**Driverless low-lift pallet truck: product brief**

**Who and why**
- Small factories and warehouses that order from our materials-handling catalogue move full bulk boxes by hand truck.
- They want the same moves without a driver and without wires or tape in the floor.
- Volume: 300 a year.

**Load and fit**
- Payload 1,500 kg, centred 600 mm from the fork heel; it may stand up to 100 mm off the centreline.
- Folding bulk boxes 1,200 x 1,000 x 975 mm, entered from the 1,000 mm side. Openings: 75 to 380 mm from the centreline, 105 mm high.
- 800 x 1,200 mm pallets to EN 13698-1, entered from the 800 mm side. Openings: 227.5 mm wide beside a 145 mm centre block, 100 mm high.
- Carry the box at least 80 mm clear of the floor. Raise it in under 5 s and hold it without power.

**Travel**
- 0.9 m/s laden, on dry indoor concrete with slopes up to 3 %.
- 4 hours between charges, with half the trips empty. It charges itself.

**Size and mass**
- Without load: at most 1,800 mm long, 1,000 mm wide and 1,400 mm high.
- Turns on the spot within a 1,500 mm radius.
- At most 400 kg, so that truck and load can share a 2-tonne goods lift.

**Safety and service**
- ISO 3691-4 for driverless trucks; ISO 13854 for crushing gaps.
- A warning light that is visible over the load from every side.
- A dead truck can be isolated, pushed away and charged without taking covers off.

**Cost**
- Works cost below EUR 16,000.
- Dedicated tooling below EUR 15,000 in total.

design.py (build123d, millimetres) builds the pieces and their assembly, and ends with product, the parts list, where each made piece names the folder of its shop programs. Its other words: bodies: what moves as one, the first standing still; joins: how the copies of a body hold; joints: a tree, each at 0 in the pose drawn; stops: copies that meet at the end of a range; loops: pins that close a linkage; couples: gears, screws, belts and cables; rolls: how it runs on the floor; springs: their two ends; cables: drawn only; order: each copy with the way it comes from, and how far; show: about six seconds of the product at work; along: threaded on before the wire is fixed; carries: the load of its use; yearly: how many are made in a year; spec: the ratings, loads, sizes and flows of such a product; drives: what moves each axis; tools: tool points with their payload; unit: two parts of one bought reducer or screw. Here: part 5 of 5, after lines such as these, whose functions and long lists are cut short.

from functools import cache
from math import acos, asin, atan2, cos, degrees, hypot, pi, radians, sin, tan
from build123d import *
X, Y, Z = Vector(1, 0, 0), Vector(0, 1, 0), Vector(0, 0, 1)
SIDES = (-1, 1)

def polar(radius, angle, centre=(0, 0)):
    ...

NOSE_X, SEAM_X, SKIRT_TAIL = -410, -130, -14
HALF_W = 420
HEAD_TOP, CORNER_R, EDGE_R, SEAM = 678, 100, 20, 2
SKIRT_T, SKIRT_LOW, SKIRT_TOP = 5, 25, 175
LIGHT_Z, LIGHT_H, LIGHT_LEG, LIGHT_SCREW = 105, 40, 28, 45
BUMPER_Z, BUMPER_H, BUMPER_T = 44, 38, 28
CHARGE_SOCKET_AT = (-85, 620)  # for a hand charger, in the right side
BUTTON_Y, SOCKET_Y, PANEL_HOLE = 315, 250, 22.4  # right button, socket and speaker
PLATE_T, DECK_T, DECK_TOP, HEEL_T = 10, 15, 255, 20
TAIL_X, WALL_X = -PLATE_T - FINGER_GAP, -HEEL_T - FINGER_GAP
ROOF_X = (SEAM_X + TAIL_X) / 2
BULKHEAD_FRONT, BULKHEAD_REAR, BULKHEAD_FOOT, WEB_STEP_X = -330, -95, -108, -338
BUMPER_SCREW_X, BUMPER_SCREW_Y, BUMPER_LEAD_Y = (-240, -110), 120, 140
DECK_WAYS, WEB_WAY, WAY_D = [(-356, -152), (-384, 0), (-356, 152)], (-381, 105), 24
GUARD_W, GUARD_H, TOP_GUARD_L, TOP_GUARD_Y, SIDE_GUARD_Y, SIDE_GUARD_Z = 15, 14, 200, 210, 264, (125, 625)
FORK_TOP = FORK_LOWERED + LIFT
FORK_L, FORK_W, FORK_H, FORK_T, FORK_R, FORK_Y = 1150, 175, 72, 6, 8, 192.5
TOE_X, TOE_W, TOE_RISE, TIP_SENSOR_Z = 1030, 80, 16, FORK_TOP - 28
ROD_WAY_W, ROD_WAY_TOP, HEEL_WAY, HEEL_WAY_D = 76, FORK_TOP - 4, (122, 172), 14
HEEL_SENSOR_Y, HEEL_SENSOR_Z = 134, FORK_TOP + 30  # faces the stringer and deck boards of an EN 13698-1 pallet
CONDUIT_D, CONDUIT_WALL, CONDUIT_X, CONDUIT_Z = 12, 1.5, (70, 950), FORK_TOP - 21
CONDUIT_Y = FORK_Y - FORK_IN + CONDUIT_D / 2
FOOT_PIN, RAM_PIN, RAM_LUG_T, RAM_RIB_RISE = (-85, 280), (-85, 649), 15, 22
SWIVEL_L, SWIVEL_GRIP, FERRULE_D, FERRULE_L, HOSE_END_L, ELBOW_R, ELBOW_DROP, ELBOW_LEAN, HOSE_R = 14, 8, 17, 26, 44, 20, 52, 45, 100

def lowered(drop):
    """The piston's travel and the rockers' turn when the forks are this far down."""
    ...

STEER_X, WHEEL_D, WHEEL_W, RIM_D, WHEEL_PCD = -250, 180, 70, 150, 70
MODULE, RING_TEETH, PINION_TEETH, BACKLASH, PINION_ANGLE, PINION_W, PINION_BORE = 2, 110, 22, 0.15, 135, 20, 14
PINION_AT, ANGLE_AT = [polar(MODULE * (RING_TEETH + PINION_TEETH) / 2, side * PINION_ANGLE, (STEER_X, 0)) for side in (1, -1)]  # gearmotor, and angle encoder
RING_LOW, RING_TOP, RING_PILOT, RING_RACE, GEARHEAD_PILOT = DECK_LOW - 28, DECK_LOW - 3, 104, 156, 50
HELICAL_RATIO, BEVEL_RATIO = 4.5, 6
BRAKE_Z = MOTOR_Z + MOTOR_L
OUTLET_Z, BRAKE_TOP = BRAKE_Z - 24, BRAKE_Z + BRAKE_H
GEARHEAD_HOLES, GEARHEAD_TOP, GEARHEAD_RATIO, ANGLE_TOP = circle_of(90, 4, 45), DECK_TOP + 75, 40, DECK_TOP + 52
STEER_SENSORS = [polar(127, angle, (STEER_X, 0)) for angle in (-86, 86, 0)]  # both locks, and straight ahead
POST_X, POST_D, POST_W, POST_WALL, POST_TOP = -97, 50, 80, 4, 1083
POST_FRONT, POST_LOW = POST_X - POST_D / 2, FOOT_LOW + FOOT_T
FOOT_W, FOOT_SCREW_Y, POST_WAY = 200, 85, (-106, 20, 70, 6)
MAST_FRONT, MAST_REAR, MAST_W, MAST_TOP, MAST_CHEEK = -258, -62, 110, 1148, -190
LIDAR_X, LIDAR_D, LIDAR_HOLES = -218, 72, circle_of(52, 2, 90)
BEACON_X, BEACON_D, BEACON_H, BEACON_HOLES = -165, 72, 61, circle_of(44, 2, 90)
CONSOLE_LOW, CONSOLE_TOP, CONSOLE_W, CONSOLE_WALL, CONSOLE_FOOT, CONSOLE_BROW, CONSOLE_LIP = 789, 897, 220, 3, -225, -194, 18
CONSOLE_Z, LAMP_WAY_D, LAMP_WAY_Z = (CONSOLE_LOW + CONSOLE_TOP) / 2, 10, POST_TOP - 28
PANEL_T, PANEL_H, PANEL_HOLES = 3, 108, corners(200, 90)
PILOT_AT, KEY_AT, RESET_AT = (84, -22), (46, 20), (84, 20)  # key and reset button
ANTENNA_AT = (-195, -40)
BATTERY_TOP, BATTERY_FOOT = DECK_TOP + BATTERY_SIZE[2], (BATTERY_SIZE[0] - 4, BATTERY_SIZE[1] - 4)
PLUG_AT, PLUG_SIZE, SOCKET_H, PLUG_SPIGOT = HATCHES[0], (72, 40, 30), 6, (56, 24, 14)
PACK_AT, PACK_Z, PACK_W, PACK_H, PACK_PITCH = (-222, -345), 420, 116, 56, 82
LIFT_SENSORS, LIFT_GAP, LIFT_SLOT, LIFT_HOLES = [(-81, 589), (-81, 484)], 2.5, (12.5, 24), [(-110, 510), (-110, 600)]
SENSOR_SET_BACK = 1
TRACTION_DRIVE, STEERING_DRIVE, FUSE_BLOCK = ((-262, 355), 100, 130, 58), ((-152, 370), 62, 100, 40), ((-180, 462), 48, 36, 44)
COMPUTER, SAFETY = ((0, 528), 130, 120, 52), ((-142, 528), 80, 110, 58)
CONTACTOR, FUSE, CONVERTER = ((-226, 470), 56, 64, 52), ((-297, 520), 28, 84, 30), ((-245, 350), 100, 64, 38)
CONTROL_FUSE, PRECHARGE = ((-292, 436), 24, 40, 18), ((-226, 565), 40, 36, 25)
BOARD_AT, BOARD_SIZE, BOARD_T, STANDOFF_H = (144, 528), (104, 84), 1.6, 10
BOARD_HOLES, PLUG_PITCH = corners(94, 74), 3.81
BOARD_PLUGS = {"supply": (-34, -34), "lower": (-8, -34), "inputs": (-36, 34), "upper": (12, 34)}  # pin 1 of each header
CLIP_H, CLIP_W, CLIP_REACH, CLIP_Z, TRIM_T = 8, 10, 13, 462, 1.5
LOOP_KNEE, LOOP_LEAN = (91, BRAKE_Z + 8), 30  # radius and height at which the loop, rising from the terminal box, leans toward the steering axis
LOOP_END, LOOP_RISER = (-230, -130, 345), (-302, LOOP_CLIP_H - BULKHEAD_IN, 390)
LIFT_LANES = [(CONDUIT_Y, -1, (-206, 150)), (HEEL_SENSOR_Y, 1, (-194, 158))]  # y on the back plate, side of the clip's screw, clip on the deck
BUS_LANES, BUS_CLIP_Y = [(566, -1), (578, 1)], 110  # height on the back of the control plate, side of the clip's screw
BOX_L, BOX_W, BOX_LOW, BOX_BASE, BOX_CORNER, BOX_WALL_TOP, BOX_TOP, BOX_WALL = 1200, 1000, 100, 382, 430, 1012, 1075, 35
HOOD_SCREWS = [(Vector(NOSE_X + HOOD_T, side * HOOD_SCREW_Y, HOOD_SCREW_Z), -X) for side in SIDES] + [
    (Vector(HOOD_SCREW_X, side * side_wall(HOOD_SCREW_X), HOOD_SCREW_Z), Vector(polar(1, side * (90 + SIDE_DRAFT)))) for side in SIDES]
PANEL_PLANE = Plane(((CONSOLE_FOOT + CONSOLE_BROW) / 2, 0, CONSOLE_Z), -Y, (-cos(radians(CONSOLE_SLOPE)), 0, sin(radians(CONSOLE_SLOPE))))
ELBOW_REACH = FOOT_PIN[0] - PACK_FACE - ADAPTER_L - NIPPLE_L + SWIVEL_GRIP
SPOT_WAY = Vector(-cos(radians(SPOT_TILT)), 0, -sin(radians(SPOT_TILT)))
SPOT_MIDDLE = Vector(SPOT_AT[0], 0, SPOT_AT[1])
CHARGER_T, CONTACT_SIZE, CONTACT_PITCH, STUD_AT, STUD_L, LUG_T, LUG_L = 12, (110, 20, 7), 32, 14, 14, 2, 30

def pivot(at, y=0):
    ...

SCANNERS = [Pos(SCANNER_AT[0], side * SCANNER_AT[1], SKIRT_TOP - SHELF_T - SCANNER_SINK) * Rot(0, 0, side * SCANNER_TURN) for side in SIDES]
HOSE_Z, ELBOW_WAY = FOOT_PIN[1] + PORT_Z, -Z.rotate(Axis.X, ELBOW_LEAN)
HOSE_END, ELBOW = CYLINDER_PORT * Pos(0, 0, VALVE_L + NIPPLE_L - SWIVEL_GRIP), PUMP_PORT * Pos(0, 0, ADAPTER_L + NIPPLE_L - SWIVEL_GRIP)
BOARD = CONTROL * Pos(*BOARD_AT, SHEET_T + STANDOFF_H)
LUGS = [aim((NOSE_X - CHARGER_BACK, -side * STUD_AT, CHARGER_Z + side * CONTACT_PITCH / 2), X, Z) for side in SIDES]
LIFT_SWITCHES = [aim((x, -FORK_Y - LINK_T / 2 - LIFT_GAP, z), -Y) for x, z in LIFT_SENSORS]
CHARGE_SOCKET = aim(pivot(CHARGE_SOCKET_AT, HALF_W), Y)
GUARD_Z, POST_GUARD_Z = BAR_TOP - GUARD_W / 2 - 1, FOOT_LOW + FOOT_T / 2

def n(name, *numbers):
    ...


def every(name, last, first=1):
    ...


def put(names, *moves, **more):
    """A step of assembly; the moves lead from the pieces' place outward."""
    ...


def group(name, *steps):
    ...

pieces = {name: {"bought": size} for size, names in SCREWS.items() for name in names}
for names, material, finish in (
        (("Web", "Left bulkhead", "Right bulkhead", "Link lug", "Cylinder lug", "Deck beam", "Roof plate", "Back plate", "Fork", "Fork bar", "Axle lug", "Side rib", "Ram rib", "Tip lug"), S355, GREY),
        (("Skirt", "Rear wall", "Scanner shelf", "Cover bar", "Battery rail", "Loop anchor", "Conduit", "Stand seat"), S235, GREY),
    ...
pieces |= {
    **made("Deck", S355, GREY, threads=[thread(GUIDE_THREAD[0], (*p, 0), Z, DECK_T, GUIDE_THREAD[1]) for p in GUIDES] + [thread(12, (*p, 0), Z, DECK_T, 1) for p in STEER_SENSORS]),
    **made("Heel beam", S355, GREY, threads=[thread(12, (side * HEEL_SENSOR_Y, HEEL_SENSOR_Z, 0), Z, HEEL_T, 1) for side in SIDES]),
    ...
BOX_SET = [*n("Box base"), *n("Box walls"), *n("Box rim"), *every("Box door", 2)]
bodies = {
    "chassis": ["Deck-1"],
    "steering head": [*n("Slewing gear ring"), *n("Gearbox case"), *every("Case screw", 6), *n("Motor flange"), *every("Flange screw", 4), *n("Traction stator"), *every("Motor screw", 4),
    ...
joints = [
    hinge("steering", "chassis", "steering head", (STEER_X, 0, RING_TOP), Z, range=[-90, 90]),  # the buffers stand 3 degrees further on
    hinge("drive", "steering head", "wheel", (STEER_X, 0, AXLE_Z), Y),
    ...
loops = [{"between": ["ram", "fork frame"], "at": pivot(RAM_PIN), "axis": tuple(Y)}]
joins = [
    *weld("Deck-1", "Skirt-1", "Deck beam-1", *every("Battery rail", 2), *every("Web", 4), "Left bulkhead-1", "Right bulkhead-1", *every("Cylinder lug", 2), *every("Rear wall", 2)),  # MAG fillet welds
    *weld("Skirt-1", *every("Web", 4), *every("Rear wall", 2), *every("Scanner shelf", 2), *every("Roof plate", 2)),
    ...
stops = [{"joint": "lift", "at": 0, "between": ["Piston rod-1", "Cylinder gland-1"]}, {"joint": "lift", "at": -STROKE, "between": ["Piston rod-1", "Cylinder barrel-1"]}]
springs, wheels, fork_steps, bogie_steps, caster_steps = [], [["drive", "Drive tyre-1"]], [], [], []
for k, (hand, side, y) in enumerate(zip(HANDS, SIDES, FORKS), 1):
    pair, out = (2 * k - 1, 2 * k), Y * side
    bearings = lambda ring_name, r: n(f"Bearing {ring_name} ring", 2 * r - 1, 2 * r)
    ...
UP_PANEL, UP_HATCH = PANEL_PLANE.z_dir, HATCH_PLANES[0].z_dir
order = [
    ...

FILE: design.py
    group("post", put("Post"), put("Post foot", -Z * 30), put("Sensor plate", Z * 30), put("Foot trim", -Z * 30), put(["Post bush-1", "Way bush-5"], -X * 160), put("Navigation lidar", Z * 30), put(every("Lidar screw", 2), -Z * 460),
          put(["Floor lamp-1", "Floor lamp lens-1"], -Z * 20, -X * 150), put(every("Lamp screw", 2), -Z * 460), put("@sensor cover", Z * 90), put(n("Sensor cover screw", 1, 2), -Y * 40), put(n("Sensor cover screw", 3, 4), Y * 40),
          put("@console", -X * 140), put(every("Console screw", 4), -X * 150), put("@panel", UP_PANEL * 80), put(every("Panel screw", 4), UP_PANEL * 60)),
    put("Post plinth", Z * 60), put("@post", Z * 150), put(every("Post screw", 4), Z * 60),
    put(every("Top contact edge", 3), X * 5, Z * 150), put("Side contact edge", X * 5, -Y * 200), put(n("Side contact edge", 2), X * 5, Y * 200),
    *[step for k, side, device in zip((1, 2), SIDES, ("Pendant socket-1", "Speaker-1")) for step in (
        group(f"top cover {k}", put(n("Top cover", k)), put([f"Stop button-{k}", device], Z * 50), put(n("Panel nut", k, k + 2), -Z * 50)), put(f"@top cover {k}", Z * 45, Y * side * 360))],
    put(every("Cover screw", 8), Z * 580),
    group("hood", put("Hood"), put(every("Hatch", 2), UP_HATCH * 20)),
    put(every("Hood pad", 2), Z * 60), put("@hood", Z * 28, -X * 330), *[put(n(name, k), way * 50) for name in ("Hood washer", "Hood screw") for k, (_, way) in enumerate(HOOD_SCREWS, 1)],
    put(BOX_SET, X * 1250),
]


FREE = "free"  # in place of a body, where a cable hangs in the air


def lead(d, *way, finish="black rubber"):
    """A cable along straight runs with round bends. Among the points, a name is the body that the next ones ride on, and a number the radius of the next bends."""
    body, radius, spots = "chassis", 3.3 * d, []
    for item in way:
        if isinstance(item, str):
            body = item
        elif isinstance(item, int):
            radius = item or 3.3 * d
        else:
            spots.append((body, Vector(item), radius))
    runs = [(b[1] - a[1]).normalized() for a, b in zip(spots, spots[1:])]
    through = [(*spots[0][:2], runs[0])]
    for (body, p, radius), before, after in zip(spots[1:], runs, runs[1:]):
        cut = max(radius * tan(radians(before.get_angle(after)) / 2), d)
        through += [(body, p - before * cut, before), (body, p + after * cut, after)]
    through.append((*spots[-1][:2], runs[-1]))
    return {"d": d, "finish": finish, "through": [[body, tuple(p), tuple(way)] for body, p, way in through if body != FREE]}


def top(unit):
    return unit[0][1] + unit[2] / 2


def foot(unit):
    return unit[0][1] - unit[2] / 2


def terminal(unit, end, x, y, z):
    """The last two points of a cable that comes from the height z to a unit's top or foot."""
    return [(x, y, z), (x, y, end(unit))]


def plug(name, pin, z):
    """The last three points of a cable that comes from the height z to a header of the output board."""
    u, v = BOARD_PLUGS[name]
    p = (BOARD * Pos(u + pin * PLUG_PITCH, v, BOARD_T)).position
    return [(p.X - 30, p.Y, z), p - X * 30, p]


def up_post(y, lane):
    """From a lane under the hood through the slot of the post's foot."""
    x, over = POST_WAY[0] - 6, 648  # over the steering loop
    return [(-318, y, lane), (-280, y, over), (x, y, over), (x, y, POST_LOW + 20)]


def into_console(x, y, z):
    return [(x, y, 790), (x, y, z), (POST_FRONT - 14, y, z)]


def behind_panel(at, depth):
    return [PANEL_PLANE.from_local_coords((*at, PANEL_T - d)) for d in (depth + 26, depth)]


def lift_loop(side, lane, rise):
    """From a clip on the back plate over a free loop to a clip on the deck, along the deck, and up to the height rise."""
    y, _, (_, deck_y) = LIFT_LANES[lane]
    x, z, front = -PLATE_T - CLIP_H, DECK_TOP + CLIP_H, -322 + 17 * lane
    return [(x, side * y, 400), (x, side * y, 500), (-112, side * y, 500), "chassis", (-112, side * y, z), (-180, side * deck_y, z), (front, side * deck_y, z), (front, side * deck_y, rise)]


def tip_lead(side, rise):
    """From a tip sensor through the conduit and the heel beam."""
    y, (way_y, way_z) = side * FORK_Y, HEEL_WAY
    return ["fork frame", (FORK_L - SENSOR_SET_BACK - 50, y, TIP_SENSOR_Z), (1075, y, TIP_SENSOR_Z), (1020, y - side * 48, CONDUIT_Z), (985, side * CONDUIT_Y, CONDUIT_Z), (CONDUIT_X[0] - 15, side * CONDUIT_Y, CONDUIT_Z),
            (15, side * way_y, way_z), (-40, side * way_y, way_z), (-40, side * CONDUIT_Y, 300), *lift_loop(side, 0, rise)]


def through_web(side, x, y, up):
    """From outboard through both webs, and up through the deck at up."""
    return [(x, side * 250, WEB_WAY[1]), (x, side * y, WEB_WAY[1]), (up[0], side * up[1], 190)]


def across_nose(lane, y):
    """From the left at y, ahead of the steering gearhead, and up to the safety controller."""
    z = 315 + 8 * lane
    return [(-381, y, z), *terminal(SAFETY, foot, -381, 140 - 8 * lane, z)]


def from_battery(dx):
    return PLUG_AT[0] + dx, PLUG_AT[1] - PLUG_SIZE[1] / 2, BATTERY_TOP + 23


def steering_loop(radius, angle):
    """One lead of the bundle, at this place in its section: from the terminal box through the clip on the brake, over a free arch 500 long, and through two clips and the left bulkhead."""
    lean = lambda length: Vector(pivot(polar(length, 90 + LOOP_LEAN, (STEER_X + LOOP_KNEE[0], LOOP_KNEE[1]))))
    (x, y, z), (rise_x, rise_y, _), crest = LOOP_END, LOOP_RISER, lean(180)
    middle = [Vector(p) for p in ((STEER_X + LOOP_KNEE[0], 0, OUTLET_Z), lean(0), lean(30), crest, (crest + Vector(-284, -152, crest.Z)) / 2, (-284, -152, crest.Z), (-280, -156, 525),
                                  (x, y, z + 45), (x, y, z - 47), (rise_x, rise_y, z - 47), (rise_x, rise_y, 511), (rise_x, -250, 511), (rise_x, -250, top(TRACTION_DRIVE)))]
    runs, offset, p = [(b - a).normalized() for a, b in zip(middle, middle[1:])], Vector(polar(radius, angle)), []
    for spot, before, after in zip(middle, runs[:1] + runs, runs + runs[-1:]):
        mitre = offset - before * (offset.dot(after) / (1 + before.dot(after)))
        offset = mitre - after * mitre.dot(after)
        p.append(spot + mitre)
    return [*p[:3], FREE, p[3], "chassis", p[4], FREE, p[5], "chassis", 150, *p[6:8], 0, *p[8:]]


def head_lead(angle, start, z, out, place):
    """From the side of the brake or the encoder, at this angle and radius, out and down, and up into the bundle at this place."""
    first, *rest = steering_loop(6.9, place)
    low = OUTLET_Z + 9
    return ["steering head", (*polar(start, angle, (STEER_X, 0)), z), *[(*polar(out, angle, (STEER_X, 0)), height) for height in (z, low)], (first.X, first.Y, low), *rest]


def to_safety(way, z, y):
    """Such a lead leaves the bundle at the height z above its last clip, and crosses the nose to the safety controller."""
    foot_of_rise = way[-4]
    return [*way[:-3], (foot_of_rise.X, foot_of_rise.Y, z), (-387, foot_of_rise.Y, z), *terminal(SAFETY, foot, -387, y, z)]


def behind_controls(lane, x):
    """Through two clips on the back of the control plate, and through the left bulkhead to the traction drive."""
    back, (z, _) = BULKHEAD_FRONT + CLIP_H, BUS_LANES[lane]
    return [(back, 168 - 18 * lane, z), (back, -168, z), (-308, -198, z), (-308, -222, z), *terminal(TRACTION_DRIVE, top, x, -268, z)]


DEVICE_LOW, RED, ORANGE, PALE, SAFE = HEAD_TOP - 32, "red rubber", "orange rubber", "grey rubber", "yellow rubber"
SCANNER_LEADS = [[(place * Pos(0, 0, -40)).position, (place.position.X, place.position.Y, 92), *through_web(side, -377, 143, (-357, 156))] for side, place in zip(SIDES, SCANNERS)]
LIGHT_LEADS = [[(x, side * (HALF_W - CORNER_R - 16), LIGHT_Z) for x in (NOSE_X + SKIRT_T, -385)] + through_web(side, -385, 138, (-358, 147))[1:] for side in SIDES]
LUG_ENDS, HOSE_TOP = [(place * Pos(LUG_L, 0, 4.5)).position for place in LUGS], (ELBOW * Pos(ELBOW_DROP, 0, ELBOW_REACH)).position
PACK_FRONT, SENSOR_TOP = PACK_AT[0] - PACK_W / 2, RING_LOW + 52

# 48 V, 40 Ah battery; every lead leaves it by the one plug, which is pulled through a hatch. 125 A fuse and main contactor; 16 mm2 leads as far as the fuse block.
#   The charging plate feeds one of the battery's own ports with 60 A, and the hand charger's socket the other with 15 A; the battery keeps each dead until a charger is there, and reports its charge over CAN.
#   Precharge relay with 47 ohm, from the control fuse to the contactor's output: it closes only for the two seconds before the contactor does.
#   Traction drive, 50 A and 120 A peak: three single 10 mm2 torsion leads to the motor, and the encoder's first output, in the steering loop.
#   Fuse block, on the traction drive's bus terminals: 15 A for the steering drive, which takes 10 A and briefly 20 A; 40 A for the pump, which takes 25 A through its start relay.
# 24 V, 8 A from the converter, behind the 10 A control fuse and ahead of the contactor: computer, safety controller, output board, and the logic of both drives, which stay awake in a safety stop.
#   The key switch works the converter's enable input by way of the safety controller's terminals.
#   Safety controller: reads both stop buttons, the reset button, the key switch, the pendant's hold-to-run button, both scanners, the bumper, the five contact edges in series, the tip sensors,
#     the traction encoder's second output, the angle encoder, and the three steering sensors that prove it.
#     It feeds the coils of contactor and precharge relay and the drives' torque-off inputs, and itself switches both poles of the brake's 1.3 A and of the lowering valve's 0.75 A.
#     A contact edge drops the contactor, and with it the pump.
#     It picks the scanners' fields by speed, direction, steering angle and mode, and allows 0.3 m/s with the forks first, in turns that swing the load's flank out and under the pendant, and 0.1 m/s onto the charger.
#   Computer: CAN to both drives and the battery; lidar, screen, antenna, speaker, the heel and lift sensors, and the pressure switch, which stops a lift at 105 bar.
#   Output board, 1.5 A: beacon, floor lamp, pilot lamp, corner lights, coil of the start relay.
# Fixed runs are tied into looms, the steering loop has a spiral wrap, and plugs and terminals are part of their units
cables = [
    lead(12, "barrel", (HOSE_END * Pos(0, 0, HOSE_END_L)).position, "chassis", HOSE_R, HOSE_TOP + ELBOW_WAY * ((HOSE_Z - HOSE_TOP.Z) / ELBOW_WAY.Z), HOSE_TOP),
    lead(8, from_battery(-29), *terminal(FUSE, top, -297, 184, 618), finish=RED),
    lead(8, *terminal(FUSE, foot, -302, 180, 408)[::-1], *terminal(CONTACTOR, foot, -238, 178, 408), finish=RED),
    lead(8, *terminal(CONTACTOR, top, -238, 168, BUS_LANES[0][0])[::-1], *behind_controls(0, -304), finish=RED),
    lead(8, from_battery(13), (-228, 150, 618), *behind_controls(1, -286)),
    *[lead(8, from_battery(-3 - 6 * side), (-250 - 6 * side, 178, 618), (-296 - 4 * side, 146 + 4 * side, 651), (-399, 6 * side, 651), (-399, 6 * side, 310), (DECK_WAYS[1][0], 4.5 * side, 268), (DECK_WAYS[1][0], 4.5 * side, 228),
           end + Z * 16, end, finish=finish) for side, end, finish in zip((1, -1), LUG_ENDS, (RED, "black rubber"))],  # charging
    lead(7, (CHARGE_SOCKET * Pos(0, 0, -32)).position, (CHARGE_SOCKET_AT[0], 345, 620), (-150, PLUG_AT[1], 618), (PLUG_AT[0] + PLUG_SIZE[0] / 2, PLUG_AT[1], 618)),  # hand charging
    lead(4, from_battery(25), (-214, 190, 618), (-218, 140, 637), (-306, 140, 637), *terminal(COMPUTER, top, -357, 56, 637), finish="purple rubber"),  # battery's CAN
    *[lead(8, *terminal(TRACTION_DRIVE, foot, -270, y, 262)[::-1], *terminal(FUSE_BLOCK, foot, -195, y, 262), finish=finish) for y, finish in ((-245, RED), (-255, "black rubber"))],
    lead(9, (-172, -255, top(FUSE_BLOCK)), (-172, -255, 538), (-215, -277, 538), (-292, -277, 538), (-292, PACK_AT[1] + 25, 538), finish=ORANGE),  # pump motor
    lead(6, (-170, -240, foot(FUSE_BLOCK)), (-170, -240, top(STEERING_DRIVE)), finish=ORANGE),
    lead(5, (-290, 194, foot(FUSE)), (-290, 194, top(CONTROL_FUSE)), finish=RED),
    lead(5, (-288, 191, foot(CONTROL_FUSE)), (-288, 191, top(CONVERTER)), finish=RED),
    lead(4, *terminal(CONTROL_FUSE, foot, -296, 197, 400)[::-1], (-267, 197, 400), (-267, 197, 525), *terminal(PRECHARGE, foot, -238, 197, 525), finish=RED),
    lead(4, (-218, 190, foot(PRECHARGE)), (-218, 190, top(CONTACTOR)), finish=RED),
    lead(5, from_battery(-19), *terminal(CONVERTER, top, -270, 189, 618)),
    lead(5, *terminal(CONVERTER, foot, -286, 174, 296)[::-1], *terminal(SAFETY, foot, -343, 174, 296)),
    lead(5, *terminal(CONVERTER, foot, -276, 184, 296)[::-1], (-350, 184, 296), (-350, 184, 451), *terminal(COMPUTER, foot, -350, 56, 451)),
    lead(5, *terminal(CONVERTER, foot, -266, 193, 296)[::-1], (-357, 193, 296), (-357, 193, 451), (-357, -60, 451), *plug("supply", 0.5, 451)),
    lead(5, *terminal(CONVERTER, foot, -256, 178, 286)[::-1], (-364, 178, 286), (-364, 178, 458), (-364, -238, 458), *terminal(TRACTION_DRIVE, top, -280, -238, 458)),  # the drives' logic
    *[lead(7, "steering head", *steering_loop(4.05, angle), finish=ORANGE) for angle in (0, 120, 240)],  # traction motor
    lead(5, *to_safety(head_lead(25, 56, BRAKE_Z + 19, 77, 180), 430, 152), finish=SAFE),  # brake
    lead(5, *head_lead(40, 29, BRAKE_TOP + 22, 94, 60), finish="green rubber"),  # encoder
    lead(5, *to_safety(head_lead(-40, 29, BRAKE_TOP + 22, 94, 300), 420, 162), finish=SAFE),  # the encoder's second output
    lead(5, (*ANGLE_AT, ANGLE_TOP), (*ANGLE_AT, 347), *across_nose(4, -70), finish=SAFE),
    lead(7, (PINION_AT[0], PINION_AT[1] - 38, DECK_TOP + 150), *[(PINION_AT[0], -230, z) for z in (DECK_TOP + 150, 492)], *terminal(STEERING_DRIVE, top, -135, -230, 492), finish=ORANGE),  # steering motor and encoder
    lead(5, *terminal(COMPUTER, top, -345, -60, 608)[::-1], (-345, -246, 608), *terminal(TRACTION_DRIVE, top, -262, -246, 608), finish="purple rubber"),  # CAN
    lead(5, *terminal(SAFETY, top, -343, 110, 608)[::-1], (-337, 70, 608), (-337, -238, 608), *terminal(TRACTION_DRIVE, top, -250, -238, 608), finish=SAFE),  # torque off
    lead(6, *terminal(TRACTION_DRIVE, foot, -225, -234, 268)[::-1], *terminal(STEERING_DRIVE, foot, -170, -234, 268), finish="purple rubber"),  # CAN, torque off and logic supply
    lead(4, *terminal(SAFETY, top, -352, 170, 606)[::-1], *terminal(CONTACTOR, top, -206, 170, 606), finish=SAFE),
    lead(4, *terminal(SAFETY, top, -344, 176, 606)[::-1], (-258, 176, 606), *terminal(PRECHARGE, top, -222, 187, 606), finish=SAFE),
    lead(4, (PACK_FRONT - 44, PACK_AT[1] + 24, PACK_Z), (-348, PACK_AT[1] + 24, PACK_Z), (-381, -270, 400), *across_nose(3, -200), finish=SAFE),  # lowering valve
    lead(4, (PACK_FRONT - 40, PACK_AT[1] - 9, PACK_Z - 14), (-350, PACK_AT[1] - 9, PACK_Z - 14), (-372, -290, 440), (-350, -200, 451), *terminal(COMPUTER, foot, -350, -52, 451), finish=PALE),  # pressure switch
    lead(4, *terminal(SAFETY, top, -376, 108, 606)[::-1], *terminal(COMPUTER, top, -376, 58, 606), finish=PALE),
    lead(5, *terminal(COMPUTER, top, -376, -58, 608)[::-1], *plug("inputs", 2.5, 608), finish=PALE),
    lead(4, (ROOF_X, -BUTTON_Y, DEVICE_LOW), (ROOF_X, -BUTTON_Y, 618), (-386, -BUTTON_Y, 618), *terminal(SAFETY, top, -386, 130, 618), finish=SAFE),
    lead(4, (ROOF_X, BUTTON_Y, DEVICE_LOW), (ROOF_X, BUTTON_Y, 631), (-130, 257, 631), (-376, 257, 631), *terminal(SAFETY, top, -376, 170, 631), finish=SAFE),
    lead(4, (ROOF_X, SOCKET_Y, DEVICE_LOW), (ROOF_X, SOCKET_Y, 631), (-368, SOCKET_Y, 631), *terminal(COMPUTER, top, -368, 48, 631), finish=PALE),  # speaker
    lead(3, *[(WALL_X + 6, SIDE_GUARD_Y - 3, z) for z in (SIDE_GUARD_Z[1], 637)], (WALL_X + 6, 239, 637), (-360, 239, 637), *terminal(SAFETY, top, -360, 176, 637), finish=SAFE),  # contact edges
    *[lead(3, (WALL_X + 11, side * (SIDE_GUARD_Y + 2), SIDE_GUARD_Z[1]), (TAIL_X + 7, side * (SIDE_GUARD_Y + 2), GUARD_Z - GUARD_W / 2)) for side in SIDES],
    *[lead(3, *[(TAIL_X + 7, side * y, z) for y, z in ((116, GUARD_Z + GUARD_W / 2), (116, POST_GUARD_Z), (TOP_GUARD_L / 2, POST_GUARD_Z))]) for side in SIDES],
    lead(4, (ROOF_X, -SOCKET_Y, DEVICE_LOW), (ROOF_X, -SOCKET_Y, 630), (-130, -300, 634), (-360, -300, 640), *terminal(SAFETY, top, -360, 150, 640), finish=SAFE),  # pendant socket
    *[lead(4, (place * Pos(0, 0, 50)).position, (x, y, z), (x - 20, y, 640), (lane, y, 640), *terminal(COMPUTER, top, lane, -42, 640), finish=PALE)
      for place, (x, z), y, lane in zip(LIFT_SWITCHES, LIFT_SENSORS, (-272, -281), (-346, -353))],
    lead(4, (*STEER_SENSORS[0], SENSOR_TOP), (*STEER_SENSORS[0], 278), (-294, -118, 278), (-294, -118, 323), *across_nose(1, -104), finish=SAFE),
    lead(4, (*STEER_SENSORS[1], SENSOR_TOP), (*STEER_SENSORS[1], 290), *terminal(SAFETY, foot, -343, 144, 290), finish=SAFE),
    lead(4, (*STEER_SENSORS[2], SENSOR_TOP), (*STEER_SENSORS[2], 281), (-150, 24, 281), (-200, 140, 281), *terminal(SAFETY, foot, -343, 136, 281), finish=SAFE),
    lead(5, *tip_lead(-1, 331), *across_nose(2, -110), finish=SAFE),
    lead(5, *tip_lead(1, 380), *terminal(SAFETY, foot, -343, 152, 420), finish=SAFE),
    *[lead(5, "fork frame", *[(-48.5, side * HEEL_SENSOR_Y, HEEL_SENSOR_Z + dz) for dz in (4.5, 70)], *lift_loop(side, 1, 451), *terminal(COMPUTER, foot, -343, side * 40, 451), finish=PALE) for side in SIDES],  # from angled plugs
    lead(5, *SCANNER_LEADS[0], (-357, -156, 315), *across_nose(0, -120), finish=SAFE),
    lead(5, *SCANNER_LEADS[1], (-357, 156, 330), *terminal(SAFETY, foot, -372, 158, 400), finish=SAFE),
    lead(4, (NOSE_X, BUMPER_LEAD_Y, BUMPER_Z), (-350, BUMPER_LEAD_Y, BUMPER_Z), (-350, 151, 190), (-350, 151, 330), *terminal(SAFETY, foot, -372, 170, 400), finish=SAFE),
    lead(4, *LIGHT_LEADS[0], (-358, -147, 360), *plug("lower", 2.5, 400)),
    lead(4, *LIGHT_LEADS[1], (-358, 147, 350), (-389, 147, 350), (-389, -60, 350), *plug("lower", 0.5, 350)),
    lead(4, (PACK_AT[0] - 84, PACK_AT[1], 538), (-345, PACK_AT[1], 538), (-377, -240, 466), *plug("lower", 4.5, 466)),  # start relay
    lead(4, *plug("upper", 0.5, 626)[::-1], *up_post(-28, 626), (-95, -16, 790), (-95, -16, 1124), (BEACON_X + 14, 0, 1124), (BEACON_X + 14, 0, MAST_TOP)),
    lead(4, *plug("upper", 2.5, 632)[::-1], *up_post(-20, 632), (-82, -11, 790), (-86, 0, LAMP_WAY_Z), (-156, 0, LAMP_WAY_Z), SPOT_MIDDLE - SPOT_WAY * 14),
    lead(4, *plug("upper", 4.5, 621)[::-1], *up_post(-12, 621), *into_console(-98, -6, 839), *behind_panel(PILOT_AT, 32)),
    lead(3, *terminal(COMPUTER, top, -350, -4, 626)[::-1], *up_post(-4, 626), *into_console(-101, 0, 836), (-176, ANTENNA_AT[1], 830), (*ANTENNA_AT, 830), (*ANTENNA_AT, CONSOLE_LOW + 14)),
    lead(5, *terminal(COMPUTER, top, -350, 4, 626)[::-1], *up_post(4, 626), *into_console(-95, 5, 841), *behind_panel((-6, 0), 26), finish=PALE),
    lead(5, *terminal(COMPUTER, top, -350, 12, 626)[::-1], *up_post(12, 626), (-108, 16, 790), (-104, 14, POST_TOP + 22), (-150, 0, POST_TOP + 22), (LIDAR_X + LIDAR_D / 2 + 6, 0, POST_TOP + 22), finish="green rubber"),
    lead(4, *terminal(SAFETY, top, -353, 108, 626)[::-1], (-345, 44, 626), *up_post(20, 626), *into_console(-88, 3, 849), *behind_panel(KEY_AT, 32), finish=SAFE),
    lead(4, *terminal(SAFETY, top, -343, 124, 626)[::-1], *up_post(28, 626), (-82, 12, 760), *into_console(-81, -4, 847), *behind_panel(RESET_AT, 32), finish=SAFE),
]


def lift_to(drop, seconds):
    travel, turn = lowered(drop)
    return {"move": {"lift": round(travel, 1), "left bogie": round(turn, 1), "right bogie": round(turn, 1)}, "seconds": seconds, "steady": True}


product = {
    "name": "Driverless low-lift pallet truck (warehouse AGV)",
    "yearly": 300,
    "pieces": pieces, "bodies": bodies, "joins": joins, "joints": joints, "loops": loops, "stops": stops, "springs": springs, "cables": cables, "order": order,
    "couples": [
        {"follows": "steering pinion", "drive": "steering", "ratio": -RING_TEETH / PINION_TEETH, "between": ["Steering pinion-1", "Slewing gear ring-1"]},
        {"follows": "angle pinion", "drive": "steering", "ratio": -RING_TEETH / PINION_TEETH, "between": ["Steering pinion-2", "Slewing gear ring-1"]},
        {"follows": "steering rotor", "drive": "steering pinion", "ratio": GEARHEAD_RATIO, "between": ["Gearhead input-1", "Gearhead output-1"], "unit": True},
        {"follows": "bevel shaft", "drive": "drive", "ratio": BEVEL_RATIO, "between": ["Gearbox bevel shaft-1", "Gearbox output-1"], "unit": True},
        {"follows": "traction rotor", "drive": "bevel shaft", "ratio": -HELICAL_RATIO, "between": ["Gearbox input-1", "Gearbox bevel shaft-1"], "unit": True},
    ],
    "rolls": {"along": tuple(X), "wheels": wheels},
    "drives": [
        {"joint": "drive", "by": ["Traction stator-1", "Traction rotor-1"], "rated": 118, "peak": 350, "speed": 665, "brake": True},
        {"joint": "steering", "by": ["Steering stator-1", "Steering rotor-1"], "rated": 105, "peak": 300, "speed": 90},
        # The lift runs only while the scanners' fields are clear or the pendant's button is held. The flow regulator lets any load down at the speed at which it rises.
        {"joint": "lift", "by": ["Cylinder barrel-1", "Piston rod-1"], "rated": 19000, "peak": 24500, "speed": 30, "brake": True},
    ],
    "tools": [{"on": "Fork-1", "at": (600, -FORK_Y, FORK_TOP), "payload_kg": 750}, {"on": "Fork-2", "at": (600, FORK_Y, FORK_TOP), "payload_kg": 750}],
    "carries": [{"on": every("Fork", 2), "newtons": 14700}],
    "spec": {"grams": 356000, "volts": 48, "watts": 400, "run_hours": 4,
             "flows": [{"of": "oil", "bar": 125, "in": tuple((HOSE_END * Pos(0, 0, HOSE_END_L - 2)).position), "out": (FOOT_PIN[0], 0, HOSE_Z), "bore": 5}]},
    "show": [
        {"light": True, "seconds": 0.2}, {"move": {"roll": -500}, "seconds": 1},
        *[lift_to(drop, 0.2) for drop in (8, 18, 30, 45, 62, 80, BOX_LOW - 0.5)],
        {"move": {"roll": -1800, "load": 1300}, "seconds": 1.6},
        {"move": {"steering": 90}, "seconds": 0.9}, {"move": {"steering": 0}, "seconds": 0.9},
    ],
}
